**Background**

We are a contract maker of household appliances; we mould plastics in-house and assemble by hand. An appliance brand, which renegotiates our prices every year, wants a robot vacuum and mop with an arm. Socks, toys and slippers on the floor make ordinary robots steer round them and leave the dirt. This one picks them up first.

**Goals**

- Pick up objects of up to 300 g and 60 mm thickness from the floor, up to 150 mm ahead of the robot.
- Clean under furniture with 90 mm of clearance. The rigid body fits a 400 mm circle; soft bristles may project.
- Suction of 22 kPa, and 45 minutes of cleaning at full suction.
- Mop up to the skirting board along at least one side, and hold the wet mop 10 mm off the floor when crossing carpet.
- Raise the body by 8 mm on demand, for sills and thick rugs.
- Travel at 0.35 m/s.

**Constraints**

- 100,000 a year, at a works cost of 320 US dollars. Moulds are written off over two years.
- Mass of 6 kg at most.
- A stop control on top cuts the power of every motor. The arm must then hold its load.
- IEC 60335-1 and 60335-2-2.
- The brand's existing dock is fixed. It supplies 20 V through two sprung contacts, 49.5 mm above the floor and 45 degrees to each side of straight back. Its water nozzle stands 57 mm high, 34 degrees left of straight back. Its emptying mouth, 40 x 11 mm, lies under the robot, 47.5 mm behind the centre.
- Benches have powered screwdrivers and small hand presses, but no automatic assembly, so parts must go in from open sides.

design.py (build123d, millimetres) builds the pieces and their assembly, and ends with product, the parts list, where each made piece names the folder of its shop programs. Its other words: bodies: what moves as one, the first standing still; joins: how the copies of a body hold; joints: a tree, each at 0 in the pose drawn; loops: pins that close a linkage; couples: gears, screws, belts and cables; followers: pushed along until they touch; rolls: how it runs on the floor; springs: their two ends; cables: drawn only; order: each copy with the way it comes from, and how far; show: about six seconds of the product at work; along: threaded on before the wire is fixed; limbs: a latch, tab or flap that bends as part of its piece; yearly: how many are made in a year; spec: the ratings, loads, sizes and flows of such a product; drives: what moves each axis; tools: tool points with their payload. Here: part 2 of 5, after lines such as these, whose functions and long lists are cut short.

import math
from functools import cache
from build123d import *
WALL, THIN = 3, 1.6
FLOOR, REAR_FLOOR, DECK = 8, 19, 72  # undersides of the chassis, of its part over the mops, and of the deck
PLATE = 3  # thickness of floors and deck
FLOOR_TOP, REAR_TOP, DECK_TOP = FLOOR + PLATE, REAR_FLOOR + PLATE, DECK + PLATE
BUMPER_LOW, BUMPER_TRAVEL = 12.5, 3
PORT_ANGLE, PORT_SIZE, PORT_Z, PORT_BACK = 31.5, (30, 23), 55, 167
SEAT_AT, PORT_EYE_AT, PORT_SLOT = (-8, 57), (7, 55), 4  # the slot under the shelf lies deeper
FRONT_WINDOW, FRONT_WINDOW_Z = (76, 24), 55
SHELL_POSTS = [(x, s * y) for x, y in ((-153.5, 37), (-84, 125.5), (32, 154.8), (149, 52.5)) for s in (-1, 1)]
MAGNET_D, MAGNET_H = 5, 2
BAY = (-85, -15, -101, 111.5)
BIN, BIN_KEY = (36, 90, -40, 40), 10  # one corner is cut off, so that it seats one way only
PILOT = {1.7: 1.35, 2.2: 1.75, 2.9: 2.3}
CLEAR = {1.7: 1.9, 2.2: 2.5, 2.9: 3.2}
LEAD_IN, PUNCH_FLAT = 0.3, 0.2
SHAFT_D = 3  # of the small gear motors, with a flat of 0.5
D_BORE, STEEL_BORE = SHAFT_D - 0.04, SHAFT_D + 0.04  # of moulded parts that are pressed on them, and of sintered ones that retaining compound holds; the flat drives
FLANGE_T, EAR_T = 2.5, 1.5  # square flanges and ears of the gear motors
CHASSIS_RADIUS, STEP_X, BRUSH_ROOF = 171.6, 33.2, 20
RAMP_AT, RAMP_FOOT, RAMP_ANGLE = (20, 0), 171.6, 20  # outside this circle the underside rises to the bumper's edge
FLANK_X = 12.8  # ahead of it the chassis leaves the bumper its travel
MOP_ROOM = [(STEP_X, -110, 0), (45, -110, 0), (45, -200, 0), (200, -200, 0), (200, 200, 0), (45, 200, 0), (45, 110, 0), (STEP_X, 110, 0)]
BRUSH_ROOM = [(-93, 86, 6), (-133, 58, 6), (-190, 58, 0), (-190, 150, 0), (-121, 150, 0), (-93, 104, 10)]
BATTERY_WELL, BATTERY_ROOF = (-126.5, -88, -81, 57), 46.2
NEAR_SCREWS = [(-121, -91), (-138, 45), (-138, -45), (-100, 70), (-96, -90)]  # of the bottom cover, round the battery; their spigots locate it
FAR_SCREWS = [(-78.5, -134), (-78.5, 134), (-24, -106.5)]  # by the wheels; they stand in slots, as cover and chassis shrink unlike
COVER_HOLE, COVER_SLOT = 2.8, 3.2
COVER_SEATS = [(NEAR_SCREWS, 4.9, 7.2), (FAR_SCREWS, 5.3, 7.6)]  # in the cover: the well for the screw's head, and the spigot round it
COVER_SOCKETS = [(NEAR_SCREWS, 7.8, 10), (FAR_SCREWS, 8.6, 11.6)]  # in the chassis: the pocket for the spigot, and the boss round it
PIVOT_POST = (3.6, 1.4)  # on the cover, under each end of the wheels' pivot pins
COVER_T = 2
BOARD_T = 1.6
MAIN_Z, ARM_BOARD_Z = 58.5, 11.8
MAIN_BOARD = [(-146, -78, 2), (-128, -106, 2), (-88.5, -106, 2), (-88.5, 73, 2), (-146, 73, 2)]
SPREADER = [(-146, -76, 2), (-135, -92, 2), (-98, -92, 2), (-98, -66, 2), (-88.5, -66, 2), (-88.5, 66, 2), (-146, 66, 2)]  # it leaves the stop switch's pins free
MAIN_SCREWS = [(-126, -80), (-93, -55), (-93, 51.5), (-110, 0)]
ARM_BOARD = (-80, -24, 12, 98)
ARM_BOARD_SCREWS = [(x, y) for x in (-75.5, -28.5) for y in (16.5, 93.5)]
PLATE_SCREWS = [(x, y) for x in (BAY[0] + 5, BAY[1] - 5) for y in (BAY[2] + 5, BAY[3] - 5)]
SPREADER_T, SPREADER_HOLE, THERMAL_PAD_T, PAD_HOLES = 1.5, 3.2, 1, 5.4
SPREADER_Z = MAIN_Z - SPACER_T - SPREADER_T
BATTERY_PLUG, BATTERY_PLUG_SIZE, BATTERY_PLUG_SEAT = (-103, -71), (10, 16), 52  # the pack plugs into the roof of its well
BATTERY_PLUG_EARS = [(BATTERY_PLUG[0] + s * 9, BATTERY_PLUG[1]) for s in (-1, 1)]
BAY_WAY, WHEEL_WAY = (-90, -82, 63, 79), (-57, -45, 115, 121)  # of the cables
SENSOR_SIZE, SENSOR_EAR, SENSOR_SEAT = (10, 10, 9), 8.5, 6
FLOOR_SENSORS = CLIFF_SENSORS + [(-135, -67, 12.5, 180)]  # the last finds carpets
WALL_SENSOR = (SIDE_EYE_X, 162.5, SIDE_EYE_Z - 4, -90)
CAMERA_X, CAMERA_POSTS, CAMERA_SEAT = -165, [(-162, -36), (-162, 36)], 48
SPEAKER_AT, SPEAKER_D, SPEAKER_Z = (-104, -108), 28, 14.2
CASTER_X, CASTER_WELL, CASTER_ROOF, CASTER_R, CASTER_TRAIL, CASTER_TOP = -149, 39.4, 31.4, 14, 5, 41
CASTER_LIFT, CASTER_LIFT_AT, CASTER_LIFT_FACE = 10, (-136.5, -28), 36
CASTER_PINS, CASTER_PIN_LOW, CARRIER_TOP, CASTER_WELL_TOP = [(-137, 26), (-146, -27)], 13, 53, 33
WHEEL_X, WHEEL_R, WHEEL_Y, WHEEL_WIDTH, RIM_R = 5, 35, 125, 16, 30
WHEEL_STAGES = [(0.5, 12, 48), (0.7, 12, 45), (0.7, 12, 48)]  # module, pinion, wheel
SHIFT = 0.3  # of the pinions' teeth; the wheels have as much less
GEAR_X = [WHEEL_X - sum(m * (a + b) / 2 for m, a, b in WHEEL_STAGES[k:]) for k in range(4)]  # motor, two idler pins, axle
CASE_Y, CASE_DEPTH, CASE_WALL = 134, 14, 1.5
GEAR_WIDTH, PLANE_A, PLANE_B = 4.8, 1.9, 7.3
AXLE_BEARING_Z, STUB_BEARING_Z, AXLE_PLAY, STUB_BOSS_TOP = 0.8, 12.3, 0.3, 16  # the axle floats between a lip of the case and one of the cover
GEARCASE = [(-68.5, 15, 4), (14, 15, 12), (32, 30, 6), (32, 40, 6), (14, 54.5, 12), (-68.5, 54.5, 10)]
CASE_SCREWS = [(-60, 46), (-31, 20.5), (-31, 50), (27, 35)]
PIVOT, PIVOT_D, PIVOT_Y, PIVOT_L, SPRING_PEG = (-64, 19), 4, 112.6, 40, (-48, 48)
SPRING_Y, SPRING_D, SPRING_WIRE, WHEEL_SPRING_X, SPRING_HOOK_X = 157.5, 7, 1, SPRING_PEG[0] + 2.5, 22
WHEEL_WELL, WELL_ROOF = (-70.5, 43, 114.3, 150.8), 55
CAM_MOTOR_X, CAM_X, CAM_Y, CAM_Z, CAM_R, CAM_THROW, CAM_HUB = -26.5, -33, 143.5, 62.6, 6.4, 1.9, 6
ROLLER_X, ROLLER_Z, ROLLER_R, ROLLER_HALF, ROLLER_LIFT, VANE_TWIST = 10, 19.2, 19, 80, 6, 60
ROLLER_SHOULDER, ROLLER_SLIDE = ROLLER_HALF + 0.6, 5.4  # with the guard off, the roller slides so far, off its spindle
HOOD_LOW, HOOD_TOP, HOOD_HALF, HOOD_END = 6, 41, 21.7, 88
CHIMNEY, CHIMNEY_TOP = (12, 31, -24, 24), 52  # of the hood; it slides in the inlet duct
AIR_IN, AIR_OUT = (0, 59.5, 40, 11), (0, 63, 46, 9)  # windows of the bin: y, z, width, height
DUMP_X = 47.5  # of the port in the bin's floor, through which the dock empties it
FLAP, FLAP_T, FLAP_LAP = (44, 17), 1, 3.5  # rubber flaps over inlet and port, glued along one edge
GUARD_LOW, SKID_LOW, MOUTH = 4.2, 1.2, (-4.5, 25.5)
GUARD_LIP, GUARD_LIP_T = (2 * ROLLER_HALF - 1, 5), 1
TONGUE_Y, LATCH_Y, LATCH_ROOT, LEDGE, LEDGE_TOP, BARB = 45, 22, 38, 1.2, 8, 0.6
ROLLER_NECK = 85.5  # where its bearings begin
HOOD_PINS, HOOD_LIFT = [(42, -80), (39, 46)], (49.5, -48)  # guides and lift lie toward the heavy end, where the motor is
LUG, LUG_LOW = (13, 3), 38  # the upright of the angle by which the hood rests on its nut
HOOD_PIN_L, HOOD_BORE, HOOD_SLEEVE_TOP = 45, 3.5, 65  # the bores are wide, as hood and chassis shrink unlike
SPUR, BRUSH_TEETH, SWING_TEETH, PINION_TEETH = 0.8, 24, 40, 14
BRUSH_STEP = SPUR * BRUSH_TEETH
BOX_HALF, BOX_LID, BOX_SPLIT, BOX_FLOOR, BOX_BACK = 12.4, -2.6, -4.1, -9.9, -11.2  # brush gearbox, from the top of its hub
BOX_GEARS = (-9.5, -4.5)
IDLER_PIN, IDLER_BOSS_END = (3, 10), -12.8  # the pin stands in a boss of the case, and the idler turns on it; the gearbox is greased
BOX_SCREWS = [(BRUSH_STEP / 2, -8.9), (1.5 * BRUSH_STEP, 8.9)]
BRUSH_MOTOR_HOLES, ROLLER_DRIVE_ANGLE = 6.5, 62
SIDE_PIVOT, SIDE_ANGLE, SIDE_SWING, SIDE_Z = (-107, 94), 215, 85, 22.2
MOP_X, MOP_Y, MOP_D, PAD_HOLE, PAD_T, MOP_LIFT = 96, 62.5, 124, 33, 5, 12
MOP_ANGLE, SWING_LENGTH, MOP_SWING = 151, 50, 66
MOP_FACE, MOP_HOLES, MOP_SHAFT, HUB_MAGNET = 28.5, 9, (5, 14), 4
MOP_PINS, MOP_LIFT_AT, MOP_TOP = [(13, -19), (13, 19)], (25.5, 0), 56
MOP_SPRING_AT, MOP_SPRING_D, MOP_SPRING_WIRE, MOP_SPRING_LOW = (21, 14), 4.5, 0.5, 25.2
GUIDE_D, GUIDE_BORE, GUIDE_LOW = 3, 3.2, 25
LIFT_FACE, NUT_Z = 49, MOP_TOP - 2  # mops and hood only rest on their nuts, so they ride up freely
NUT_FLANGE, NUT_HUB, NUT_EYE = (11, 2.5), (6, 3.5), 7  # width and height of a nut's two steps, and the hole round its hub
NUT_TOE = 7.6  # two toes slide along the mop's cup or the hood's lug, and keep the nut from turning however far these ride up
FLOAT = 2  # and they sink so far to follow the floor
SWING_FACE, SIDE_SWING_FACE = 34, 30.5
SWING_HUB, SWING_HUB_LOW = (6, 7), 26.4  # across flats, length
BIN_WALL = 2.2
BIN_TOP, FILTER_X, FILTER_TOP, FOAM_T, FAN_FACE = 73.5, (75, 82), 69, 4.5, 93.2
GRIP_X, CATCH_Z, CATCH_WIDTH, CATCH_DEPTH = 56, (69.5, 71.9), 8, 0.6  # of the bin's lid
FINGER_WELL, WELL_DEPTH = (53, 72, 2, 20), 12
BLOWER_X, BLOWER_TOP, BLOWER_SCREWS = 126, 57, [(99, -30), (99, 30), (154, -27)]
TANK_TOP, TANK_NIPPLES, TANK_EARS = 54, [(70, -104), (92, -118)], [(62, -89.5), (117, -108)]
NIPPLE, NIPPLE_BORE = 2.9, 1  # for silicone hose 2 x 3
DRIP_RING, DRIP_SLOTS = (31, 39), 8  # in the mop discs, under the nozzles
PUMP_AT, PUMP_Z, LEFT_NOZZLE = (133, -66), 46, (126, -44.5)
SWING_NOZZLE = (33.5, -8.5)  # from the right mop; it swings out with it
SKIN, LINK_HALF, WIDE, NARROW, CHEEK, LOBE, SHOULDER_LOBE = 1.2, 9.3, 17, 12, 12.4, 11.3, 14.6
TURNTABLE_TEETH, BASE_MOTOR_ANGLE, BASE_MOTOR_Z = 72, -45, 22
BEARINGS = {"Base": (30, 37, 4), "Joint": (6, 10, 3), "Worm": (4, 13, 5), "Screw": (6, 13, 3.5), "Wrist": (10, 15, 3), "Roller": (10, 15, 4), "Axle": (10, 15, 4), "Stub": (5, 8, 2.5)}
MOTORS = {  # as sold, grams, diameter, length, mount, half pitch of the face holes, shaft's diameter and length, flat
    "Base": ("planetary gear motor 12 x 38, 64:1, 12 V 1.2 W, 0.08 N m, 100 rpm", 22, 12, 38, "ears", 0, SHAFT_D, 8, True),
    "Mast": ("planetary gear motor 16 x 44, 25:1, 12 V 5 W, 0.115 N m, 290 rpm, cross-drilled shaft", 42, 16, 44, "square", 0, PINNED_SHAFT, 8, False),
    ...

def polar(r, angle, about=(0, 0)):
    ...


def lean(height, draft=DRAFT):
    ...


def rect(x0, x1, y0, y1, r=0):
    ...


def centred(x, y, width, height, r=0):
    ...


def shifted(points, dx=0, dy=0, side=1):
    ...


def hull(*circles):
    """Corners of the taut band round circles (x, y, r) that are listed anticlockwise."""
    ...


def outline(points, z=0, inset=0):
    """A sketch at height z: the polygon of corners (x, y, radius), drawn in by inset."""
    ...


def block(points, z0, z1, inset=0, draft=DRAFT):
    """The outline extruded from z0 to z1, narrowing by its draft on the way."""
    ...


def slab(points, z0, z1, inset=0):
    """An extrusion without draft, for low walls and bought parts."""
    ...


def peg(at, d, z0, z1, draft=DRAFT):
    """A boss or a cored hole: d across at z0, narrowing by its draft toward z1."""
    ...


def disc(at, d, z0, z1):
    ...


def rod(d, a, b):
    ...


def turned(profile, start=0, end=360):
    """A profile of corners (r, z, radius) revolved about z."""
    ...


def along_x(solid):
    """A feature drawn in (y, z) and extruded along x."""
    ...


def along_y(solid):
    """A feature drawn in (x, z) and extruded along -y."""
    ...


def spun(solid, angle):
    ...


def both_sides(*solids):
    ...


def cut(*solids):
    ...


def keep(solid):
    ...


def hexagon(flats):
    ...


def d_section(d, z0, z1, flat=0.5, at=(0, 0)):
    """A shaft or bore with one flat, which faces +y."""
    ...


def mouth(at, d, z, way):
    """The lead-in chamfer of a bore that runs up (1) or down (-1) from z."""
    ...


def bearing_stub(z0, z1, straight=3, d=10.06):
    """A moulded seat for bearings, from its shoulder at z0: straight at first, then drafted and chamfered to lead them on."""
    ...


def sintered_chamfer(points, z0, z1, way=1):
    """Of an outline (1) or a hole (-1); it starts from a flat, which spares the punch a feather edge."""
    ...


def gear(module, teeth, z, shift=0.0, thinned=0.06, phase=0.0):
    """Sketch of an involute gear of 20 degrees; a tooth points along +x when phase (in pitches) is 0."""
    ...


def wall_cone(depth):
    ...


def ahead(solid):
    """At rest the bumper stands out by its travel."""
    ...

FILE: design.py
@cache
def make_fill_port():
    back, shelf = PORT_BACK, PORT_Z - 5
    opening = centred(0, PORT_Z, *PORT_SIZE, 2)
    slot = rect(1.6 - PORT_SIZE[0] / 2, PORT_SIZE[0] / 2 - 1.6, PORT_Z - PORT_SIZE[1] / 2 + 0.4, shelf - 0.9, 1.5)
    with BuildPart() as port:
        add((along_x(slab(opening, 160, 180, -3)) & wall_cone(WALL)).cut(wall_cone(WALL + 1.4)))
        add([along_x(block(opening, 170.4, back - 1.4, -1.4)), along_x(block(slot, back - 1.4, back - PORT_SLOT - 1.4, -1.4))])
        cut(along_x(block(opening, 176, back, -0.1)), along_x(block(slot, back, back - PORT_SLOT)))
        add([along_x(block(rib, back, 170.5)) for rib in (rect(-2.6, -1.4, shelf, PORT_Z + 12), centred(0, shelf, PORT_SIZE[0] + 0.6, 1.2))])
        add(along_x(peg(SEAT_AT, NIPPLE, back - 1.4, back - 5.4)))
        cut(along_x(disc(SEAT_AT, NIPPLE_BORE, back - 5.4, back)))
    return port.part


def make_port_window():
    """Pale pane in the back of the port."""
    with BuildPart() as window:
        extrude(outline(centred(0, 0, 11, 6, 1.5)), 1.5)
    return window.part


def make_fill_seat():
    """A soft seat that the dock's nozzle presses on."""
    with BuildPart() as seat:
        add(turned([(1, 0, 0), (4, 0, 0), (4, 5, 1.2), (2, 5, 0), (1, 3.5, 0)]))
    return seat.part


# ================================================================ Chassis and what it carries
MOP_PIVOT = polar(SWING_LENGTH, MOP_ANGLE, (MOP_X, MOP_Y))
SWING_EARS = MOP_ANGLE + MOP_SWING / 2 - 90
SIDE_PINION = polar(SPUR * (SWING_TEETH + PINION_TEETH) / 2, SIDE_ANGLE, SIDE_PIVOT)
ROLLER_MOTOR = polar(2 * BRUSH_STEP, ROLLER_DRIVE_ANGLE, (ROLLER_X, ROLLER_Z))
BASE_PINION = polar(SPUR * (TURNTABLE_TEETH + PINION_TEETH) / 2, BASE_MOTOR_ANGLE)


def ears(at, d, angle):
    """The two screw places of a gear motor of diameter d with ears."""
    return [polar(s * (d / 2 + 3), angle, at) for s in (-1, 1)]


def sensor_screw(x, y, _, turn):
    return polar(SENSOR_EAR, turn + 90, (x, y))


def on_left_mop(point):
    spot = Vector(*point).rotate(Axis.Z, -MOP_ANGLE)
    return MOP_X + spot.X, spot.Y - MOP_Y


def screw_bosses(spots, floor, top, screw=2.2, depth=7):
    """Bosses with pilot holes for thread-forming screws; the top is about twice the screw across."""
    return [peg(at, 2 * screw + 2 * lean(top - floor), floor, top).cut(disc(at, PILOT[screw], top, max(top - depth, floor - 0.6))) for at in spots]


def guide_bosses(spots, floor, low=GUIDE_LOW):
    return [peg(at, 6.4, floor, low + 6).cut(disc(at, GUIDE_D - 0.03, low, low + 6)) for at in spots]


def lift_posts(at, angle, floor, face=LIFT_FACE):
    """Two posts for a lift motor's ears, and a pad under its end."""
    return screw_bosses(ears(at, 10, angle), floor, face - EAR_T, 1.7) + [peg(at, 4.4, floor, face - MOTORS["Lift"][3])]


def spring_anchor(at, under, floor):
    """A hollow pad with an eye for the hook of a mop's spring."""
    add(peg(at, 6.4, floor, MOP_SPRING_LOW))
    cut(peg(at, 4, under, MOP_SPRING_LOW - 1.4), disc(at, 1.4, under, MOP_SPRING_LOW))


def dished(z0, z1, foot=RAMP_FOOT):
    """A floor between two heights, which rises as a ramp toward the nose."""
    edge, rise = foot + 30, lean(30, RAMP_ANGLE)
    return turned([(0, z0, 0), (foot, z0, 0), (edge, z0 + rise, 0), (edge, z1 + rise, 0), (foot, z1, 0), (0, z1, 0)]).translate((*RAMP_AT, 0))


def sensor_windows(low):
    return [spun(block(centred(0, 0, 7, 7, 1), low, z + 0.5), turn).translate((x, y, 0)) for x, y, z, turn in FLOOR_SENSORS]


def swing_slot(at, half, spare):
    """In the floor, for what hangs through it at this place of the right mop's swing arm."""
    reach = Vector(at[0] - SWING_LENGTH, at[1]).rotate(Axis.Z, MOP_ANGLE)
    start = math.degrees(math.atan2(reach.Y, reach.X))
    return turned(rect(reach.length - half, reach.length + half, REAR_FLOOR, REAR_TOP), start - spare, start + MOP_SWING + spare).translate((*MOP_PIVOT, 0))


def bin_outline():
    x0, x1, y0, y1 = BIN
    return [(x0, y0 + BIN_KEY, 5), (x0 + BIN_KEY, y0, 5), (x1, y0, 5), (x1, y1, 5), (x0, y1, 5)]


def wheel_well():
    """The right wheel's well: what is added to the floor, and the room that is cut from below."""
    x0, x1, y0, y1 = WHEEL_WELL
    fender = rect(WHEEL_X - 30, WHEEL_X + 30, y0 + 0.5, CASE_Y + 1, 2)
    motor = lambda x, d: rod(d, (CAM_MOTOR_X + x - 2, CAM_Y, CAM_Z), (CAM_MOTOR_X + x + 2, CAM_Y, CAM_Z))
    roof = WELL_ROOF + THIN
    cradles = [block(centred(CAM_MOTOR_X + x, CAM_Y - 0.5, 1.3, 17), roof, CAM_Z).cut(motor(x, d)) for x, d in ((-0.7, 4), (FLANGE_T + 0.7, 12), (30, 12))]
    hook = block(rect(SPRING_HOOK_X, SPRING_HOOK_X + 2.4, y1 + 1, SPRING_Y + 4), FLOOR_TOP, SPRING_PEG[1] + 3).cut(slab(centred(SPRING_HOOK_X, SPRING_Y, 8, 1.4), SPRING_PEG[1], 60))
    solids = [block(rect(x0, x1, y0, y1, 3), FLOOR_TOP, roof, -PLATE), block(fender, roof - 1, DECK, -1.9), *cradles, hook, block(centred(PIVOT[0], y1 + 2.8, 9, 4, 1), FLOOR_TOP, PIVOT[1] + 4)]
    rooms = [block(rect(x0, x1, y0, y1, 3), FLOOR, WELL_ROOF), block(fender, WELL_ROOF, DECK), slab(rect(CAM_X - 10, CAM_MOTOR_X - 1.4, CASE_Y - 0.5, y1 - 1), WELL_ROOF - 1, roof),
             block(rect(SPRING_PEG[0] - 4, SPRING_PEG[0] + 8, y1 - 2, SPRING_Y + 5), FLOOR, SPRING_PEG[1] + 4)]
    return solids, rooms


def pivot_slot():
    """In the walls of the right well, from below, for the ends of the pivot pin."""
    x, z, half = *PIVOT, PIVOT_D / 2
    section = [(x - half - 0.2, FLOOR - 1, 0), (x + half + 0.2, FLOOR - 1, 0), (x + half, z + half, 1.9), (x - half, z + half, 1.9)]
    return along_y(slab(section, -100, -160)) & block(rect(-80, -50, PIVOT_Y - 0.2, PIVOT_Y + PIVOT_L + 0.2), FLOOR, z + PIVOT_D)


def rim_wall(inside, start, end, top):
    return turned([(inside, FLOOR_TOP, 0), (inside + PLATE, FLOOR_TOP, 0), (inside + PLATE - lean(top - FLOOR_TOP), top, 0), (inside + lean(top - FLOOR_TOP), top, 0)], start, end)


@cache
def make_chassis():
    solids, rooms = wheel_well()
    post_floor = lambda at: REAR_FLOOR if at[0] > 45 else FLOOR
    with BuildPart() as chassis:
        # Floors and wells
        add([dished(-FLOOR, FLOOR_TOP), block(MOP_ROOM, FLOOR_TOP, REAR_TOP, -PLATE), block(BRUSH_ROOM, FLOOR_TOP, REAR_TOP, -PLATE)])
        add([block(centred(x, y, 12, 12, 2), FLOOR_TOP, z) for x, y, z, _ in FLOOR_SENSORS if z < REAR_TOP])
        keep(ahead(peg((0, 0), 2 * (CHASSIS_RADIUS - BUMPER_TRAVEL), FLOOR, DECK)).fuse(peg((0, 0), 2 * CHASSIS_RADIUS, FLOOR, DECK) & block(rect(FLANK_X, 200, -200, 200), FLOOR, DECK)))
        add([block(rect(*BATTERY_WELL, 3), FLOOR_TOP, BATTERY_ROOF + PLATE, -PLATE), peg((CASTER_X, 0), CASTER_WELL + 4.6, FLOOR_TOP, CASTER_WELL_TOP)])
        add([block(rect(*BAY, 3), FLOOR_TOP, DECK, -2.8), *both_sides(*solids)])
        add(both_sides(rim_wall(166, 100, 170, 57) & block(rect(-200, -86, 44, 200), FLOOR, DECK), rim_wall(168, 45, 95, DECK) & block(rect(FLANK_X + 0.4, 104, 0, 200), FLOOR, DECK)))
        add(rim_wall(165, -56, 56, 41) & block(rect(113, 200, -200, 200), FLOOR, DECK))
        add([peg(at, 9.2, post_floor(at) + PLATE, DECK) for at in SHELL_POSTS])
        add([s for spots, _, boss in COVER_SOCKETS for at in spots for s in (peg(at, boss, FLOOR_TOP, 14), *screw_bosses([at], 14, 20))])
        cut(block(MOP_ROOM, FLOOR, REAR_FLOOR), block(BRUSH_ROOM, FLOOR, BRUSH_ROOF), block(rect(*BATTERY_WELL, 3), FLOOR, BATTERY_ROOF), block(rect(*BAY, 3), DECK, FLOOR_TOP, -lean(DECK - FLOOR_TOP)), *both_sides(*rooms))
        cut(peg((CASTER_X, 0), CASTER_WELL, CASTER_WELL_TOP, FLOOR))
        cut(slab(rect(*BAY, 3), FLOOR, FLOOR_TOP))
        # Seats of the modules
        add([block(centred(*at, 13, 13, 2), FLOOR_TOP, FLOOR_TOP + PLATE).cut(disc(at, 3.4, FLOOR, DECK)) for at in PLATE_SCREWS])  # the arm's base plate hangs under these
        add(screw_bosses(MAIN_SCREWS, BATTERY_ROOF + PLATE, SPREADER_Z) + [disc(at, 4.4, BATTERY_ROOF + PLATE, BATTERY_PLUG_SEAT) for at in BATTERY_PLUG_EARS])
        add([peg((-121, -101), 4.4, FLOOR_TOP, MAIN_Z), block(rect(-92.5, -86, -97.5, -94.5), FLOOR_TOP, MAIN_Z), peg((-124, 53), 4, BATTERY_ROOF + PLATE, SPREADER_Z)])  # these prop the board under its plugs
        add([boss for s in FLOOR_SENSORS for boss in screw_bosses([sensor_screw(*s)], post_floor(s) + PLATE, s[2] + SENSOR_SEAT)])
        add(screw_bosses([sensor_screw(*WALL_SENSOR)], FLOOR_TOP, WALL_SENSOR[2] + SENSOR_SEAT, 1.7) + screw_bosses(CAMERA_POSTS, FLOOR_TOP, CAMERA_SEAT, 1.7))
        add(guide_bosses(CASTER_PINS, FLOOR_TOP, CASTER_PIN_LOW) + lift_posts(CASTER_LIFT_AT, 90, FLOOR_TOP, CASTER_LIFT_FACE))
        add(peg(SPEAKER_AT, SPEAKER_D + 2.8, FLOOR_TOP, SPEAKER_Z + 2).cut(disc(SPEAKER_AT, SPEAKER_D + 0.1, SPEAKER_Z, DECK)))
        add(guide_bosses(HOOD_PINS + [on_left_mop(p) for p in MOP_PINS], REAR_TOP) + lift_posts(HOOD_LIFT, 0, REAR_TOP) + lift_posts(on_left_mop(MOP_LIFT_AT), 90 - MOP_ANGLE, REAR_TOP))
        add(screw_bosses(ears(MOP_PIVOT, 12, SWING_EARS), REAR_TOP, SWING_FACE, 1.7) + screw_bosses(ears(SIDE_PINION, 12, SIDE_ANGLE + 90), REAR_TOP, SIDE_SWING_FACE, 1.7))
        spring_anchor(on_left_mop(MOP_SPRING_AT), REAR_FLOOR, REAR_TOP)
        add(screw_bosses(BLOWER_SCREWS, REAR_TOP, BLOWER_TOP - 2, 1.7) + screw_bosses(TANK_EARS, REAR_TOP, TANK_TOP, 1.7) + screw_bosses(ears(PUMP_AT, 16, 20), REAR_TOP, PUMP_Z, 1.7))
        add(peg(LEFT_NOZZLE, NIPPLE, REAR_TOP, REAR_TOP + 4))
        add([block(bin_outline(), REAR_TOP, REAR_TOP + 6, -1.6), *both_sides(block(rect(BIN[0] + 18, BIN[1] - 4, BIN[3] + 0.2, BIN[3] + PLATE), REAR_TOP, DECK))])
        cut(block(bin_outline(), REAR_TOP + 6, REAR_TOP, 0.2), slab(centred(DUMP_X + 0.5, 0, FLAP[1] + 2, FLAP[0] + 2, 3), REAR_FLOOR, REAR_TOP))
        add(block(rect(BLOWER_X + 4, BLOWER_X + 4 + PLATE, 41, 84), REAR_TOP, DECK - 12))  # leads the exhaust air to its slots
        # Openings
        cut(dished(0, FLOOR))
        cut(block(rect(-12.2, STEP_X + 0.6, -101.5, 96), REAR_TOP + 0.01, FLOOR - 1, -0.1), *both_sides(pivot_slot()))
        cut(disc(SIDE_PIVOT, 22.3, REAR_FLOOR, REAR_TOP), disc((MOP_X, -MOP_Y), 15, REAR_FLOOR, REAR_TOP), disc(MOP_PIVOT, 8.2, REAR_FLOOR, REAR_TOP))
        cut(swing_slot((0, 0), 7, 10), swing_slot(SWING_NOZZLE, 2.2, 8))
        cut(*[peg(at, 5.8, post_floor(at), DECK - 12) for at in SHELL_POSTS], *[disc(at, PILOT[2.9], DECK, DECK - 10.5) for at in SHELL_POSTS])
        cut(*[s for spots, pocket, _ in COVER_SOCKETS for at in spots for s in (disc(at, pocket, FLOOR, 12), disc(at, PILOT[2.2], 12, 20))])
        cut(*sensor_windows(FLOOR), peg(SPEAKER_AT, SPEAKER_D - 4, FLOOR, SPEAKER_Z + 0.5))
        cut(disc(LEFT_NOZZLE, NIPPLE_BORE, REAR_FLOOR, REAR_TOP + 4))
        cut(slab(centred(*BATTERY_PLUG, *BATTERY_PLUG_SIZE, 1), BATTERY_ROOF, BATTERY_ROOF + PLATE, -0.2), *[disc(at, PILOT[2.2], BATTERY_ROOF + 0.9, BATTERY_PLUG_SEAT) for at in BATTERY_PLUG_EARS])
        # Cable ways: into the bay, and down to the wheel motors
        cut(block(rect(*BAY_WAY), DECK, 62), *both_sides(slab(rect(*WHEEL_WAY, 2), WELL_ROOF, WELL_ROOF + THIN)))
    return chassis.part


@cache
def make_bottom_cover():
    under = FLOOR - COVER_T
    with BuildPart() as cover:
        add(dished(under, FLOOR, RAMP_FOOT + 0.4) & ahead(peg((0, 0), 2 * (CHASSIS_RADIUS - BUMPER_TRAVEL - 1), under, REAR_TOP)) & slab(rect(-200, -13, -200, 200), under, REAR_TOP))
        add([disc(at, spigot, FLOOR, 12) for spots, _, spigot in COVER_SEATS for at in spots])
        add(both_sides(*[block(centred(PIVOT[0], y, *PIVOT_POST), FLOOR, PIVOT[1] - PIVOT_D / 2) for y in (PIVOT_Y + 1, PIVOT_Y + PIVOT_L - 1)]))  # these shut the slots of the pivot pins
        cut(*[peg(at, well, under, 10.5) for spots, well, _ in COVER_SEATS for at in spots], *[disc(at, 5, FLOOR - 0.7, FLOOR) for at, d in plate_holes() if d == 3])
        with BuildSketch(Plane.XY.offset(under)):
            with Locations(*NEAR_SCREWS):
                Circle(COVER_HOLE / 2)
            with Locations(*FAR_SCREWS):
                SlotOverall(COVER_SLOT, CLEAR[2.2], rotation=90)
        extrude(amount=12 - under, mode=Mode.SUBTRACT)
        cut(disc((CASTER_X, 0), CASTER_WELL, under, REAR_TOP), slab(rect(-180, CASTER_X, -12, 12), under, REAR_TOP), slab(BRUSH_ROOM, under, REAR_TOP), *both_sides(slab(rect(-48, 0, 114, 151, 4), under, FLOOR)))
        cut(*sensor_windows(under), *[slab(centred(SPEAKER_AT[0] + 4 * k, SPEAKER_AT[1], 2, 18 - 3 * abs(k), 0.9), under, REAR_TOP) for k in range(-2, 3)])
    return cover.part


def make_board_cover():
    """Lies over the arm board, in the floor of the bay."""
    top, seat = 20.2, ARM_BOARD_Z + BOARD_T
    with BuildPart() as cover:
        add(block(rect(*ARM_BOARD, 2), FLOOR_TOP + 0.2, top, -1.8))
        cut(block(rect(*ARM_BOARD, 2), FLOOR_TOP, top - SKIN, -0.5))
        add([peg(at, 7.4, top - SKIN, seat) for at in ARM_BOARD_SCREWS])
        cut(*[s for at in ARM_BOARD_SCREWS for s in (peg(at, 4.8, top, seat + THIN), disc(at, CLEAR[2.2], seat, top))])
        cut(*[block(r, FLOOR_TOP, top - SKIN - 0.4) for r in (rect(-70.5, -32.8, 8, 13), rect(-25, -20, 41, 51), rect(-70, -52, 97, 102))])
    return cover.part


def make_main_board():
    with BuildPart() as board:
        extrude(outline(MAIN_BOARD), BOARD_T)
        cut(*[disc(at, 2.4, 0, BOARD_T) for at in MAIN_SCREWS])
    return board.part


def under_main_board(thickness, holes):
    with BuildPart() as sheet:
        extrude(outline(SPREADER), thickness)
        cut(*[disc(at, holes, 0, thickness) for at in MAIN_SCREWS])
    return sheet.part


def make_heat_spreader():
    return under_main_board(SPREADER_T, SPREADER_HOLE)


def make_thermal_pad():
    """Insulates the board, and passes the motor drivers' heat to the spreader."""
    return under_main_board(THERMAL_PAD_T, PAD_HOLES)

def make_arm_board():
    with BuildPart() as board:
        extrude(outline(rect(*ARM_BOARD, 2)), BOARD_T)
        cut(*[disc(at, 2.4, 0, BOARD_T) for at in ARM_BOARD_SCREWS])
    return board.part


def make_caster_carrier(bored=True):
    """A cup that carries the caster's swivel, and slides down two guide pins to lift the robot's nose."""
    axis, top, low, web = (CASTER_X, 0), CARRIER_TOP, CASTER_WELL_TOP - 9, CASTER_ROOF + 2
    right, left = CASTER_PINS
    arms = [hull((-144, 15, 4), (-137, 12, 4), (*right, 3.6)), hull((*left, 3.6), (*CASTER_LIFT_AT, 4.2), (-138, -13, 4), (-144, -15, 4))]
    with BuildPart() as carrier:
        add([peg(axis, CASTER_WELL - 0.7, top, low), peg(CASTER_LIFT_AT, 7.6, top - 3, top - 5)] + [slab(arm, top - 3, top) for arm in arms])
        add([peg(at, 6.4, top - 3, CASTER_PIN_LOW + 6.2 + CASTER_LIFT) for at in CASTER_PINS])
        add([block(hull((*at, 1), (at[0] - 2, at[1] / 2, 1)), top - 3, CASTER_WELL_TOP + CASTER_LIFT + 0.5) for at in CASTER_PINS])
        cut(peg(axis, CASTER_WELL - 4.7, top, web), peg(axis, CASTER_WELL - 5.3, low, CASTER_ROOF), block(rect(-180, CASTER_X - 0.8, -22, 22), top, FRONT_WINDOW_Z - 10))  # the last leaves room for the camera
        add(peg(axis, 11.5, web, CASTER_TOP))
        cut(peg(axis, 7.4, CASTER_ROOF, CASTER_TOP), disc(CASTER_LIFT_AT, 4, top - 4, top), disc(CASTER_LIFT_AT, 3.3, top - 5, top))
        cut(*[disc(at, GUIDE_BORE, low, top) if bored else peg(at, GUIDE_D, top, low) for at in CASTER_PINS])
    return carrier.part


def make_caster_fork(bored=True):
    crown = CASTER_ROOF - 0.4
    leg = [(-9, crown, 0), (CASTER_TRAIL - 3.6, CASTER_R - 4, 3), (CASTER_TRAIL + 4.4, CASTER_R - 4, 3), (12, crown, 0)]
    with BuildPart() as fork:
        add(both_sides(along_y(slab(leg, -10, -6)) & block(rect(-20, 20, 6.9, 9.3), crown, 0)))
        add([disc((0, 0), CASTER_WELL - 7.5, crown - 2, crown), disc((0, 0), 11, crown, CASTER_ROOF), peg((0, 0), 7.1, CASTER_ROOF, CASTER_TOP + 0.3)])
        cut(disc((0, 0), PILOT[2.9], CASTER_TOP + 0.3, CASTER_ROOF - 1))
        if bored:
            cut(rod(2.96, (CASTER_TRAIL, -12, CASTER_R), (CASTER_TRAIL, 12, CASTER_R)))
    return fork.part


def make_caster_wheel():
    half = [(1.6, 0, 0), (CASTER_R, 0, 0), (CASTER_R - 0.2, 3.5, 0), (CASTER_R - 1.2, 6.5, 0.8), (CASTER_R - 2.6, 6.5, 0), (CASTER_R - 2.8, 1, 0), (3.6, 1, 0), (3.4, 6.8, 0), (1.6, 6.8, 0)]
    with BuildPart() as wheel:
        add(turned(half))
        mirror(about=Plane.XY)
    return wheel.part


# ================================================================ Wheel modules
# Drawn for the left side in the robot's x and z, with z pointing outward from the gearcase's inner face.
def right_hand(part):
    with BuildPart() as other:
        add(part)
        mirror(about=Plane.XY, mode=Mode.REPLACE)
    return other.part


@cache
def make_left_gearcase():
    rim = CASE_DEPTH - CASE_WALL
    motor, axle = (GEAR_X[0], WHEEL_R), (WHEEL_X, WHEEL_R)
    pad = rect(CAM_X - 9, CAM_X + 1.5, 53, CAM_Z - CAM_R + CAM_THROW)
    _, seat, width = BEARINGS["Axle"]
    with BuildPart() as case:
        add([block(GEARCASE, rim, 0), block(pad, rim, 0)])
        cut(block(GEARCASE, rim, CASE_WALL, CASE_WALL), block(rect(CAM_X - 7.6, CAM_X + 0.1, 54.5, pad[2][1] - 1.6), rim, CASE_WALL))
        add([peg(at, 4.6, CASE_WALL, rim).cut(disc(at, PILOT[2.2], rim, rim - 7)) for at in CASE_SCREWS])
        add([peg(PIVOT, 7.4, CASE_WALL, rim), peg(PIVOT, 7.2, 0, WHEEL_WELL[2] + 0.5 - CASE_Y)] + [disc((x, WHEEL_R), 5, CASE_WALL, PLANE_A - 0.1) for x in GEAR_X[1:3]])
        add(peg(axle, seat + 2 * CASE_WALL, CASE_WALL, AXLE_BEARING_Z + width - LEAD_IN))
        cut(disc(axle, seat, AXLE_BEARING_Z, rim), disc(axle, seat - 1.6, 0, rim))
        cut(peg(PIVOT, PIVOT_D + 0.8, rim, -20, 0.55), disc(motor, 7.8, 0, rim), *[disc((x, WHEEL_R), 1.98, 0, rim) for x in GEAR_X[1:3]])
        cut(*[disc((GEAR_X[0], WHEEL_R + s * MOTORS["Wheel"][5]), 2.2, 0, rim) for s in (-1, 1)], *[peg(at, 2, 0, rim - 8.4) for at in CASE_SCREWS])
    return case.part


@cache
def make_left_gear_cover():
    rim, axle = CASE_DEPTH - CASE_WALL, (WHEEL_X, WHEEL_R)
    _, seat, width = BEARINGS["Stub"]
    with BuildPart() as cover:
        extrude(outline(GEARCASE, rim), CASE_WALL)
        add(peg(SPRING_PEG, 5, CASE_DEPTH, SPRING_Y - CASE_Y + 3.5).cut(peg(SPRING_PEG, 2.2, SPRING_Y - CASE_Y + 3.5, CASE_DEPTH)))
        add([disc(PIVOT, 7.2, CASE_DEPTH, WHEEL_WELL[3] - 0.4 - CASE_Y), disc(axle, seat + 2 * CASE_WALL, CASE_DEPTH, STUB_BOSS_TOP)])
        cut(disc(PIVOT, PIVOT_D + 0.2, rim, 20), disc(axle, seat, rim, STUB_BEARING_Z + width + AXLE_PLAY), disc(axle, seat - 1.2, rim, STUB_BOSS_TOP))
        cut(*[disc((x, WHEEL_R), 2.05, rim, CASE_DEPTH) for x in GEAR_X[1:3]], *[disc(at, CLEAR[2.2], rim, CASE_DEPTH) for at in CASE_SCREWS])
    return cover.part


def make_right_gearcase():
    return right_hand(make_left_gearcase())


def make_right_gear_cover():
    return right_hand(make_left_gear_cover())


def pinion_sketch(stage, z):
    return gear(WHEEL_STAGES[stage][0], WHEEL_STAGES[stage][1], z, SHIFT)


def wheel_sketch(stage, z):
    module, _, teeth = WHEEL_STAGES[stage]
    return gear(module, teeth, z, -SHIFT, phase=0.5 * (1 - teeth % 2))


def web(stage, z0, z1, hub):
    """The ring that is cored out of a gear wheel between hub and rim."""
    module, _, teeth = WHEEL_STAGES[stage]
    return disc((0, 0), module * (teeth - 3) - 3.4, z0, z1).cut(disc((0, 0), hub, z0, z1))


def make_motor_pinion():
    with BuildPart() as pinion:
        extrude(pinion_sketch(0, PLANE_A), GEAR_WIDTH, dir=(0, 0, 1))
        cut(d_section(1.96, 0, CASE_DEPTH), mouth((0, 0), 2, PLANE_A, 1))
    return pinion.part


def make_first_gear():
    with BuildPart() as wheel:
        extrude(wheel_sketch(0, PLANE_A), GEAR_WIDTH, dir=(0, 0, 1))
        extrude(pinion_sketch(1, PLANE_A + GEAR_WIDTH), PLANE_B - PLANE_A + 0.2, dir=(0, 0, 1))
        cut(web(0, PLANE_A, PLANE_A + 2.8, 6), disc((0, 0), 2.1, 0, CASE_DEPTH))
    return wheel.part


def make_second_gear():
    with BuildPart() as wheel:
        extrude(pinion_sketch(2, PLANE_A), PLANE_B - PLANE_A, dir=(0, 0, 1))
        extrude(wheel_sketch(1, PLANE_B), GEAR_WIDTH + 0.2, dir=(0, 0, 1))
        cut(web(1, PLANE_B + 2, CASE_DEPTH, 6), disc((0, 0), 2.1, 0, CASE_DEPTH))
    return wheel.part


def make_axle_gear():
    """The last gear, with the seats of its two bearings and the hexagon that drives the wheel."""
    shoulder, (stub, _, width) = AXLE_BEARING_Z + BEARINGS["Axle"][2], BEARINGS["Stub"]
    end = STUB_BEARING_Z + width
    with BuildPart() as wheel:
        extrude(wheel_sketch(2, PLANE_A), GEAR_WIDTH, dir=(0, 0, 1))
        cut(web(2, PLANE_A, shoulder + 0.4, 8))
        add([disc((0, 0), 11.4, shoulder, PLANE_A + GEAR_WIDTH), *bearing_stub(shoulder, -0.8, BEARINGS["Axle"][2]), block(hexagon(8), -0.8, -8.8)])
        add([peg((0, 0), 7.4, shoulder, STUB_BEARING_Z - 0.5), disc((0, 0), stub + 0.9, shoulder, STUB_BEARING_Z), *bearing_stub(STUB_BEARING_Z, end, 2, stub + 0.04)])
        cut(peg((0, 0), 2.2, end, 1), disc((0, 0), PILOT[2.9], -8.8, 1))
    return wheel.part


def make_wheel_hub():
    """About the middle of the tyre; +z faces the gearcase."""
    half = WHEEL_WIDTH / 2
    with BuildPart() as hub:
        add(turned([(0, -1.8, 0), (RIM_R - 2, -1.8, 0), (RIM_R - 1.9, -half, 0), (RIM_R - 0.1, -half, 0), (RIM_R, 0, 0), (RIM_R - 0.1, half, 0), (RIM_R - 1.9, half, 0), (RIM_R - 2, 0.2, 0), (6.5, 0.2, 0), (6.4, half + 0.2, 0), (0, half + 0.2, 0)]))
        add([spun(block(rect(6, RIM_R - 1, -0.7, 0.7), 0.2, half - 1), 30 + 60 * k) for k in range(6)])
        cut(block(hexagon(8.06), half + 0.2, 0.2), disc((0, 0), CLEAR[2.9], -2, 1))
    return hub.part


def make_tyre():
    half, lugs, bore = WHEEL_WIDTH / 2, 22, 0.978 * RIM_R  # it is stretched onto the rim
    with BuildPart() as tyre:
        add(turned([(bore, 0, 0), (bore - 0.1, -half, 0), (WHEEL_R - 2.1, -half, 0), (WHEEL_R - 2, 0, 0), (WHEEL_R - 2.1, half, 0), (bore - 0.1, half, 0)]))
        rows = [block(rect(WHEEL_R - 3, WHEEL_R + 1, -2.9, 2.9), 0, s * half) & peg((0, 0), 2 * WHEEL_R, 0, s * half) for s in (-1, 1)]
        add([spun(row, (k + side / 2) * 360 / lugs - 90) for k in range(lugs) for side, row in enumerate(rows)])
    return tyre.part


def make_lift_cam():
    hub = CAM_MOTOR_X - CAM_X - 1.4
    with BuildPart() as cam:
        add([disc((0, CAM_THROW), 2 * CAM_R, -2, 2), disc((0, 0), CAM_HUB, -hub, -2), peg((0, 0), CAM_HUB, 2, hub)])
        cut(d_section(D_BORE, -hub, 2), mouth((0, 0), SHAFT_D, -hub, 1), peg((0, 0), 3.2, hub, 2), disc((0, 5), 3, -2, 2))
    return cam.part


# ================================================================ Brushes
BOX = hull((0, 0, BOX_HALF), (2 * BRUSH_STEP, 0, BOX_HALF))


def make_gearbox_lid():
    """Brush gearbox: the motor stands on the hub at the origin, the output lies along +x."""
    with BuildPart() as lid:
        extrude(outline(BOX, BOX_SPLIT), BOX_LID - BOX_SPLIT)
        add(disc((0, 0), 22, BOX_LID, 0))
        add([peg(at, 3.8, BOX_SPLIT, BOX_FLOOR).cut(disc(at, PILOT[1.7], BOX_FLOOR, BOX_SPLIT)) for at in BOX_SCREWS])
        cut(disc((0, 0), 18.6, BOX_SPLIT, -1.5), disc((0, 0), 4, -2, 0), *[disc((s * BRUSH_MOTOR_HOLES, 0), 2.2, -2, 0) for s in (-1, 1)])
        cut(disc((BRUSH_STEP, 0), IDLER_PIN[0] + 0.1, BOX_SPLIT, BOX_LID), disc((2 * BRUSH_STEP, 0), 6.7, BOX_SPLIT, BOX_LID))
    return lid.part


def make_gearbox_case():
    with BuildPart() as case:
        add([block(BOX, BOX_SPLIT, BOX_BACK), peg((BRUSH_STEP, 0), 2 * IDLER_PIN[0], BOX_BACK, IDLER_BOSS_END)])
        cut(block(BOX, BOX_SPLIT, BOX_FLOOR, 1.3), *[disc(at, CLEAR[1.7], BOX_BACK, BOX_FLOOR) for at in BOX_SCREWS])
        cut(disc((BRUSH_STEP, 0), IDLER_PIN[0] - 0.03, IDLER_BOSS_END, BOX_FLOOR), disc((2 * BRUSH_STEP, 0), 6.7, BOX_BACK, BOX_FLOOR))
    return case.part


def brush_gear(hub):
    half = (BOX_GEARS[1] - BOX_GEARS[0]) / 2
    extrude(gear(SPUR, BRUSH_TEETH, -half), 2 * half, dir=(0, 0, 1))
    cut(disc((0, 0), 13.6, -0.5, half).cut(disc((0, 0), hub, -half, half)))
    return half


def make_drive_gear():
    with BuildPart() as wheel:
        half = brush_gear(7)
        cut(d_section(D_BORE, -half, half), mouth((0, 0), SHAFT_D, half, -1))
    return wheel.part


def make_idler_gear():
    with BuildPart() as wheel:
        half = brush_gear(7)
        cut(disc((0, 0), IDLER_PIN[0] + 0.1, -half, half))
    return wheel.part


def make_brush_spindle():
    with BuildPart() as spindle:
        half = brush_gear(7)
        add([disc((0, 0), 6.5, half, half + 1.8), disc((0, 0), 6.5, -half - 2.2, -half), block(hexagon(5), -half - 2.2, -half - 7.7)])
        cut(disc((0, 0), PILOT[2.2], -half - 7.7, -half), peg((0, 0), 3.6, half + 1.8, -half + 1))
    return spindle.part


def make_swing_gear():
    with BuildPart() as wheel:
        extrude(gear(SPUR, SWING_TEETH, 0, phase=0.5), 4, dir=(0, 0, 1))
        cut(disc((0, 0), 26, 2, 4), disc((0, 0), 4, 0, 2), *[disc((s * BRUSH_MOTOR_HOLES, 0), 2.2, 0, 2) for s in (-1, 1)])
    return wheel.part


def make_pinion():
    """Sintered steel; turns the arm's base and swings the side brush."""
    with BuildPart() as pinion:
        extrude(gear(SPUR, PINION_TEETH, 0, thinned=0.14), 5.5, dir=(0, 0, 1))
        cut(d_section(STEEL_BORE, 0, 5.5), peg((0, 0), STEEL_BORE + 2 * (PUNCH_FLAT + LEAD_IN), 0, LEAD_IN, 45))
    return pinion.part


def make_side_brush():
    """Hub with two curved arms that end in flat tufts, drawn from the floor up; the floor bends the tips."""
    tuft = [(42, -3, 0), (59, -14, 0), (61.3, -9.5, 0), (59, -4.5, 0), (44, 0, 0)]
    arm = [(5, 0, 0), (27, 3, 20), (43, -3, 0), (44, 0, 0), (27.5, 6.4, 23), (5, 4, 0)]
    side_view = along_y(slab([(0, 3.5, 0), (14, 3.5, 0), (63, -0.6, 0), (63, 0.6, 0), (14, 6.4, 0), (0, 6.4, 0)], -20, 20))
    with BuildPart() as brush:
        add([spun(slab(part, -1, 8) & side_view, 180 * k) for k in range(2) for part in (arm, tuft)])
        add(turned([(0, 3.5, 0), (8, 3.5, 0), (7.9, 6.6, 0), (5.4, 7, 0), (5, 10.3, 0), (0, 10.3, 0)]))
        cut(block(hexagon(5.04), 10.3, 5), disc((0, 0), CLEAR[2.2], 3, 6))
    return brush.part


def hood_section(depth):
    half = HOOD_HALF - depth
    return [(ROLLER_X - half, HOOD_LOW, 0), (ROLLER_X + half, HOOD_LOW, 0), (ROLLER_X + half - 0.4, HOOD_TOP - depth, half - 1), (ROLLER_X - half + 0.4, HOOD_TOP - depth, half - 1)]


def hood_holes():
    """The motor's holes in the end plate, and the windows for the guard's tongues."""
    motor = [along_y(disc(polar(r, ROLLER_DRIVE_ANGLE, ROLLER_MOTOR), d, HOOD_END - 3, HOOD_END + 1)) for r, d in ((0, 4), (-BRUSH_MOTOR_HOLES, 2.2), (BRUSH_MOTOR_HOLES, 2.2))]
    return motor, both_sides(along_x(slab(rect(TONGUE_Y - 4.3, TONGUE_Y + 4.3, LEDGE_TOP, LEDGE_TOP + 2.8), ROLLER_X - HOOD_HALF - 1, ROLLER_X - HOOD_HALF + 2)))


def make_lift_nut(tapped=True):
    """About the top of its flange, on which the hood or a mop's carriage rests; its toes point along -x."""
    half, (hub, top), under = NUT_FLANGE[0] / 2, NUT_HUB, -NUT_FLANGE[1]
    side = [(half, half, 5), (-NUT_TOE, half, 0.6), (1.4 - NUT_TOE, 2.5, 2)]
    with BuildPart() as nut:
        add([block(side + shifted(side[::-1], side=-1), under, 0), peg((0, 0), hub, 0, top)])
        chamfer(nut.edges().group_by(Axis.Z)[-1], LEAD_IN)
        cut(disc((0, 0), SHAFT_D, under, top) if tapped else peg((0, 0), 2.3, under, top))
    return nut.part


@cache
def make_brush_hood(holes=True):
    (mx, mz), back, sleeve, roof = ROLLER_MOTOR, ROLLER_X + HOOD_HALF, GUIDE_LOW + 6.2 + FLOAT, NUT_Z + 2
    lug_x, lug_y = HOOD_LIFT[0], HOOD_LIFT[1] - NUT_TOE - LUG[1] / 2
    foot = [(ROLLER_X, HOOD_LOW, 0), (back + 0.6, HOOD_LOW, 0), (back + 1.2, sleeve, 0)]  # webs stand on the hood's rim
    plate = foot + [(mx + 11, mz - 10, 0), (mx + 10.7, mz + 11, 10), (mx - 10, mz + 11, 10), (ROLLER_X, HOOD_TOP - 3, 0)]
    lug = foot + [(lug_x - 8, LUG_LOW, 0), (lug_x, LUG_LOW, 0), (lug_x, roof, 0), (mx + 11.2, roof, 0), (mx + 11, HOOD_TOP + 2, 6), (ROLLER_X, HOOD_TOP - 1, 0)]
    upright = centred(lug_x, lug_y, *LUG)
    shelf = upright[:2] + [(x, HOOD_LIFT[1] + NUT_FLANGE[0] / 2, 6) for x, _, _ in upright[2:]]
    web = lambda section, y, half: along_y(slab(section, -y - 2, -y + 2)) & block(rect(0, 60, y - half, y + half), HOOD_LOW, DECK)
    half = BEARINGS["Roller"][1] / 2 + 0.06
    notch = [(ROLLER_X - half - 0.2, 0, 0), (ROLLER_X + half + 0.2, 0, 0), (ROLLER_X + half, ROLLER_Z + half, half - 0.1), (ROLLER_X - half, ROLLER_Z + half, half - 0.1)]
    with BuildPart() as hood:
        add(along_y(slab(hood_section(0), -90, 90)) & block(rect(-20, 40, -HOOD_END - 0.4, HOOD_END + 0.4), HOOD_LOW, DECK))
        add([block(rect(*CHIMNEY, 3), ROLLER_Z, CHIMNEY_TOP), along_y(slab(plate, 80, 90)) & block(rect(-20, 45, -HOOD_END - 0.4, 2.5 - HOOD_END), HOOD_LOW, DECK)])
        add([s for x, y in HOOD_PINS for s in (peg((x, y), 6.8, sleeve, HOOD_SLEEVE_TOP), web(foot + [(x, sleeve, 0), (x, HOOD_TOP - 1, 0), (ROLLER_X, HOOD_TOP - 1, 0)], y, 1.2))])
        add([web(lug, lug_y, 1.4), block(upright, roof, LUG_LOW).fuse(block(shelf, roof, NUT_Z)) & block(rect(lug_x - 6, 70, -HOOD_END, 0), LUG_LOW, roof)])
        add(both_sides(slab(rect(back - 1, back + LEDGE, LATCH_Y - 5, LATCH_Y + 5), HOOD_LOW, LEDGE_TOP)))  # the guard's latches catch on these
        cut(along_y(slab(hood_section(THIN), -90, 90)) & block(rect(-20, 40, 1.6 - HOOD_END, HOOD_END - 1.6), HOOD_LOW, DECK), block(rect(*CHIMNEY, 3), ROLLER_Z, CHIMNEY_TOP, THIN))
        cut(along_y(slab(notch, -95, 95)), *[peg(at, HOOD_BORE - 0.2, sleeve, HOOD_SLEEVE_TOP) for at in HOOD_PINS], disc(HOOD_LIFT, NUT_EYE, NUT_Z, roof))
        if holes:
            cut(*sum(hood_holes(), []), *[disc(at, HOOD_BORE, sleeve, HOOD_SLEEVE_TOP) for at in HOOD_PINS])
    return hood.part


def make_brush_guard():
    """Hooks into the hood's front with two tongues; two finger latches hold its rear."""
    front, back = ROLLER_X - HOOD_HALF, ROLLER_X + HOOD_HALF
    arm, toe = back + LEDGE + 0.2, front + THIN + 0.3
    between = lambda section, y0, y1: along_y(slab(section, -y1, -y0))
    tapered = lambda section, y0, y1: between(section, y0 - 1, y1 + 1) & block(rect(front, back + 5, y0, y1), LEDGE_TOP + 3, 0)
    plate = [(front, HOOD_LOW, 0), (front, HOOD_LOW - 0.8, 0), (front + 3, GUARD_LOW, 0), (back, GUARD_LOW, 0), (back, HOOD_LOW, 0)]
    skid = [(front + 3, GUARD_LOW, 0), (front + 11, SKID_LOW, 4), (back - 6, SKID_LOW, 4), (back - 1, GUARD_LOW, 0)]
    tongue = [(toe, HOOD_LOW, 0), (toe + THIN, HOOD_LOW, 0), (toe + THIN - 0.1, LEDGE_TOP + 2, 0), (front + 0.2, LEDGE_TOP + 2, 0), (front + 0.2, LEDGE_TOP + 0.2, 0), (toe - 0.1, LEDGE_TOP + 0.2, 0)]
    top = LEDGE_TOP + 2.4
    inner = lambda z: (arm + lean(top - z), z, 0)
    outer = [(arm + 1.8, GUARD_LOW, 0), (arm + 1.8 - lean(top - GUARD_LOW), top, 0), inner(top)]
    root = [(back - 1, GUARD_LOW, 0), *outer, (back + 0.2, HOOD_LOW, 0), (back - 1, HOOD_LOW, 0)]
    head = [inner(GUARD_LOW - 2), (arm + 1.75, GUARD_LOW - 2, 0), *outer, (back + LEDGE - BARB, LEDGE_TOP + 0.1, 0), inner(LEDGE_TOP + 0.1)]
    with BuildPart() as guard:
        add([between(plate, -HOOD_END - 0.4, HOOD_END + 0.4), *both_sides(between(skid, ROLLER_HALF + 1.5, ROLLER_HALF + 3.5))])
        cut(slab(rect(*MOUTH, -ROLLER_HALF - 0.5, ROLLER_HALF + 0.5, 1), GUARD_LOW, HOOD_LOW), *both_sides(slab(rect(front, toe, TONGUE_Y - 4.4, TONGUE_Y + 4.4), GUARD_LOW, HOOD_LOW)))
        add(both_sides(between(tongue, TONGUE_Y - 4, TONGUE_Y + 4)))
        add(both_sides(block(rect(back - 2 * THIN - 0.2, back - THIN - 0.2, TONGUE_Y - 4, TONGUE_Y + 4), HOOD_LOW, LEDGE_TOP, draft=3)))  # these keep the tongues in their windows
        # Each latch: root, spring arm, and a head with the barb and the tab that a finger pulls back
        add(both_sides(tapered(root, LATCH_ROOT, LATCH_ROOT + 4), between([inner(GUARD_LOW), *outer], LATCH_Y, LATCH_ROOT + 2), tapered(head, LATCH_Y - 4, LATCH_Y + 4)))
        add(both_sides(block(centred(ROLLER_X, HOOD_END - 0.8, 9, 2), HOOD_LOW, ROLLER_Z - BEARINGS["Roller"][1] / 2)))  # these carry the roller's bearings
        add(block(rect(ROLLER_X - 4.5, ROLLER_X + 4.5, ROLLER_SHOULDER + 0.3, ROLLER_SHOULDER + 2.3), HOOD_LOW, ROLLER_Z - 6.4))  # keeps the roller on its spindle
    return guard.part


def rubber_strip(size, thickness):
    with BuildPart() as strip:
        extrude(outline(centred(0, 0, *size, 1)), thickness)
    return strip.part


def make_guard_lip():
    """Wipes the floor behind the roller, so that air and grit come in from the front only."""
    return rubber_strip(GUARD_LIP, GUARD_LIP_T)


def make_roller_core():
    """One half, from the middle of the roller along +z."""
    with BuildPart() as core:
        add([peg((0, 0), 21, 0, ROLLER_SHOULDER), peg((0, 0), 11.5, ROLLER_SHOULDER, ROLLER_NECK), *bearing_stub(ROLLER_NECK, HOOD_END + 2, 2)])
        cut(peg((0, 0), 17, 0, ROLLER_SHOULDER - 2.5), block(hexagon(5.2), HOOD_END + 2, ROLLER_SHOULDER))
        add(turned(rect(8.5, 9.4, -1.2, 0), -85, 85))  # tongue and step locate the two halves
        cut(turned(rect(8, 9.45, 0, 1.3), 94, 266))
    return core.part


def roller_sleeve(twist):
    """Rubber sleeve of one half, with four spiral vanes."""
    vanes = Face(Wire.make_polygon([(9, -1, 0), (ROLLER_R, -0.6, 0), (ROLLER_R, 0.6, 0), (9, 1, 0)]))
    with BuildPart() as sleeve:
        add(disc((0, 0), 23.6, 0, ROLLER_HALF))
        add([spun(Solid.extrude_linear_with_rotation(vanes, (0, 0, 0), (0, 0, ROLLER_HALF), twist), 90 * k) for k in range(4)])
        cut(peg((0, 0), 20.5, 0, ROLLER_HALF))  # it is stretched onto the core
    return sleeve.part


def make_roller_vanes():
    return roller_sleeve(VANE_TWIST)


def make_right_roller_vanes():
    """Wound the other way, so that both halves carry dirt and hair to the chimney."""
    return roller_sleeve(-VANE_TWIST)


# ================================================================ Mops; the spindle is the origin and +x points to the swing's pivot
def make_mop_carriage(bored=True):
    top = MOP_TOP
    with BuildPart() as carriage:
        add([peg((0, 0), 37.2, top, MOP_FACE - 1.7), block(hull((0, 0, 18.6), (*MOP_PINS[0], 3.4), (*MOP_LIFT_AT, 5.2), (*MOP_SPRING_AT, 2.6), (*MOP_PINS[1], 3.4)), top, top - 2)])
        add([peg(at, 6, top - 2, top - 14) for at in MOP_PINS])
        cut(peg((0, 0), 34, top, MOP_FACE), disc((0, 0), 8, 20, MOP_FACE), *[disc((0, s * MOP_HOLES), 2.2, 20, MOP_FACE) for s in (-1, 1)])
        cut(*[disc(at, GUIDE_BORE, top - 14, top) if bored else peg(at, GUIDE_D, top, top - 14) for at in MOP_PINS], disc(MOP_LIFT_AT, NUT_EYE, NUT_Z, top), disc(MOP_SPRING_AT, 1.4, top - 2, top))
    return carriage.part


def make_swing_arm():
    pivot, under, top = (SWING_LENGTH, 0), REAR_TOP + 0.2, REAR_TOP + 2.2
    with BuildPart() as arm:
        add([slab(hull((0, 0, 17), (*MOP_PINS[0], 3.6), (*SWING_NOZZLE, 3), (30, 0, 9), (*MOP_SPRING_AT, 3.8), (*MOP_PINS[1], 3.6)), under, top), slab(hull((30, 0, 5), (*pivot, 5.4)), under, top)])
        add([disc(pivot, 8, REAR_FLOOR + 0.2, top), disc(pivot, 9, REAR_TOP, top), peg(pivot, 10.2, top, SWING_HUB_LOW + SWING_HUB[1]), block(rect(31.5, SWING_LENGTH - 2, -0.9, 0.9), top, 30)])
        add(guide_bosses(MOP_PINS, top) + lift_posts(MOP_LIFT_AT, 90, top) + [peg(SWING_NOZZLE, NIPPLE, top, top + 4), peg(SWING_NOZZLE, NIPPLE, under, REAR_FLOOR)])
        spring_anchor(MOP_SPRING_AT, under, top)
        cut(disc((0, 0), 25, REAR_TOP, top), disc(SWING_NOZZLE, NIPPLE_BORE, REAR_FLOOR, top + 4), peg(pivot, 4.4, REAR_FLOOR, 24))
        cut(slab(shifted(hexagon(SWING_HUB[0] - 0.06), *pivot), SWING_HUB_LOW, SWING_FACE), disc(pivot, 3.6, SWING_HUB_LOW - 1, SWING_FACE))
    return arm.part


def make_swing_hub():
    """Sintered steel."""
    flats, length = SWING_HUB
    with BuildPart() as hub:
        extrude(outline(hexagon(flats), LEAD_IN), length - LEAD_IN)
        add(sintered_chamfer(hexagon(flats), LEAD_IN, 0))
        cut(d_section(STEEL_BORE, 0, length), peg((0, 0), STEEL_BORE + 2 * (PUNCH_FLAT + LEAD_IN), length, length - LEAD_IN, 45))
    return hub.part


def make_mop_disc():
    top, tip = PAD_T + 1.8, MOP_FACE - MOP_SHAFT[1]
    with BuildPart() as plate:
        add(turned([(0, PAD_T, 0), (MOP_D / 2 - 3, PAD_T, 0), (MOP_D / 2 - 3.05, top, 0.6), (0, top, 0)]))
        add([peg((0, 0), 11, top, MOP_FACE - 5), disc((0, 0), 32, PAD_T - 2, PAD_T).cut(disc((0, 0), 28, 0, PAD_T))])
        cut(d_section(MOP_SHAFT[0] + 0.1, tip, MOP_FACE), disc((0, 0), HUB_MAGNET + 0.04, tip - MAGNET_H, tip), peg((0, 0), 7, PAD_T, 11))
        cut(*[spun(turned(rect(*DRIP_RING, PAD_T, top), 0, 280 / DRIP_SLOTS), k * 360 / DRIP_SLOTS) for k in range(DRIP_SLOTS)])
    return plate.part


def make_mop_pad():
    with BuildPart() as pad:
        Cylinder(MOP_D / 2, PAD_T, align=(Align.CENTER, Align.CENTER, Align.MIN))
        Cylinder(PAD_HOLE / 2, 2 * PAD_T, mode=Mode.SUBTRACT)
    return pad.part


# ================================================================ Air and water
def bin_windows():
    """Air inlet, air outlet, and the two that the lid catches in."""
    catch = along_y(slab(rect(GRIP_X - CATCH_WIDTH / 2 - 0.5, GRIP_X + CATCH_WIDTH / 2 + 0.5, CATCH_Z[0] - 0.3, CATCH_Z[1], 0.5), BIN[3] - 3, BIN[3] + 1))
    return [along_x(slab(centred(*AIR_IN, 3), BIN[0] - 1, BIN[0] + 4)), along_x(slab(centred(*AIR_OUT, 3), BIN[1] - 2.8, BIN[1] + 1)), *both_sides(catch)]


def make_bin(windows=True):
    floor = REAR_TOP + BIN_WALL
    with BuildPart() as tub:
        add(block(bin_outline(), BIN_TOP, REAR_TOP))
        cut(block(bin_outline(), BIN_TOP, floor, BIN_WALL), slab(centred(DUMP_X, 0, AIR_IN[3], AIR_IN[2], 3), REAR_TOP, floor))
        add(both_sides(*[block(rect(x, x + 2, 33, BIN[3] - 1), floor, FILTER_TOP - 0.3) for x in (FILTER_X[0] - 2.05, FILTER_X[1] + 0.05)]))  # the filter slides in between these
        if windows:
            cut(*bin_windows())
    return tub.part


def make_bin_flap():
    """The blower's air lifts the one inside the inlet; the dock's suction opens the one under the floor as well."""
    return rubber_strip(FLAP, FLAP_T)


def lid_catches():
    """Barbs with a ramp of 30 degrees each way; the bin's walls spring out over them."""
    root, ramp = BIN[3] - BIN_WALL - 0.1, CATCH_DEPTH / math.tan(math.radians(30))
    section = [(root - 0.5, CATCH_Z[0], 0), (root, CATCH_Z[0], 0), (root + CATCH_DEPTH, CATCH_Z[0] + ramp, 0), (root + CATCH_DEPTH, CATCH_Z[1] - ramp, 0), (root, CATCH_Z[1], 0), (root - 0.5, CATCH_Z[1], 0)]
    return both_sides(along_x(slab(section, GRIP_X - CATCH_WIDTH / 2, GRIP_X + CATCH_WIDTH / 2)))


def make_bin_lid(catches=True):
    """Two finger wells with a bar between them lift the bin; over the bin's cut corner the lid gives the thumb a lip."""
    x0, x1, _, y1 = FINGER_WELL
    low = BIN_TOP + THIN - WELL_DEPTH
    with BuildPart() as lid:
        extrude(outline(rect(*BIN, 5), BIN_TOP), THIN)
        add([block(bin_outline(), BIN_TOP, FILTER_TOP, BIN_WALL + 0.08).cut(block(bin_outline(), FILTER_TOP, BIN_TOP, BIN_WALL + 1.4)), block(rect(x0, x1, -y1, y1, 4), BIN_TOP, low - THIN, -THIN)])
        add(block(centred(sum(FILTER_X) / 2, 0, 1.4, 2 * (BIN[3] - BIN_WALL - 0.7)), BIN_TOP, FILTER_TOP))  # shuts the way over the filter
        cut(*both_sides(block(rect(*FINGER_WELL, 4), BIN_TOP + THIN, low)), block(rect(x0 + 3, x1 - 3, -0.7, 0.7), low - THIN, BIN_TOP))
        if catches:
            add(lid_catches())
    return lid.part
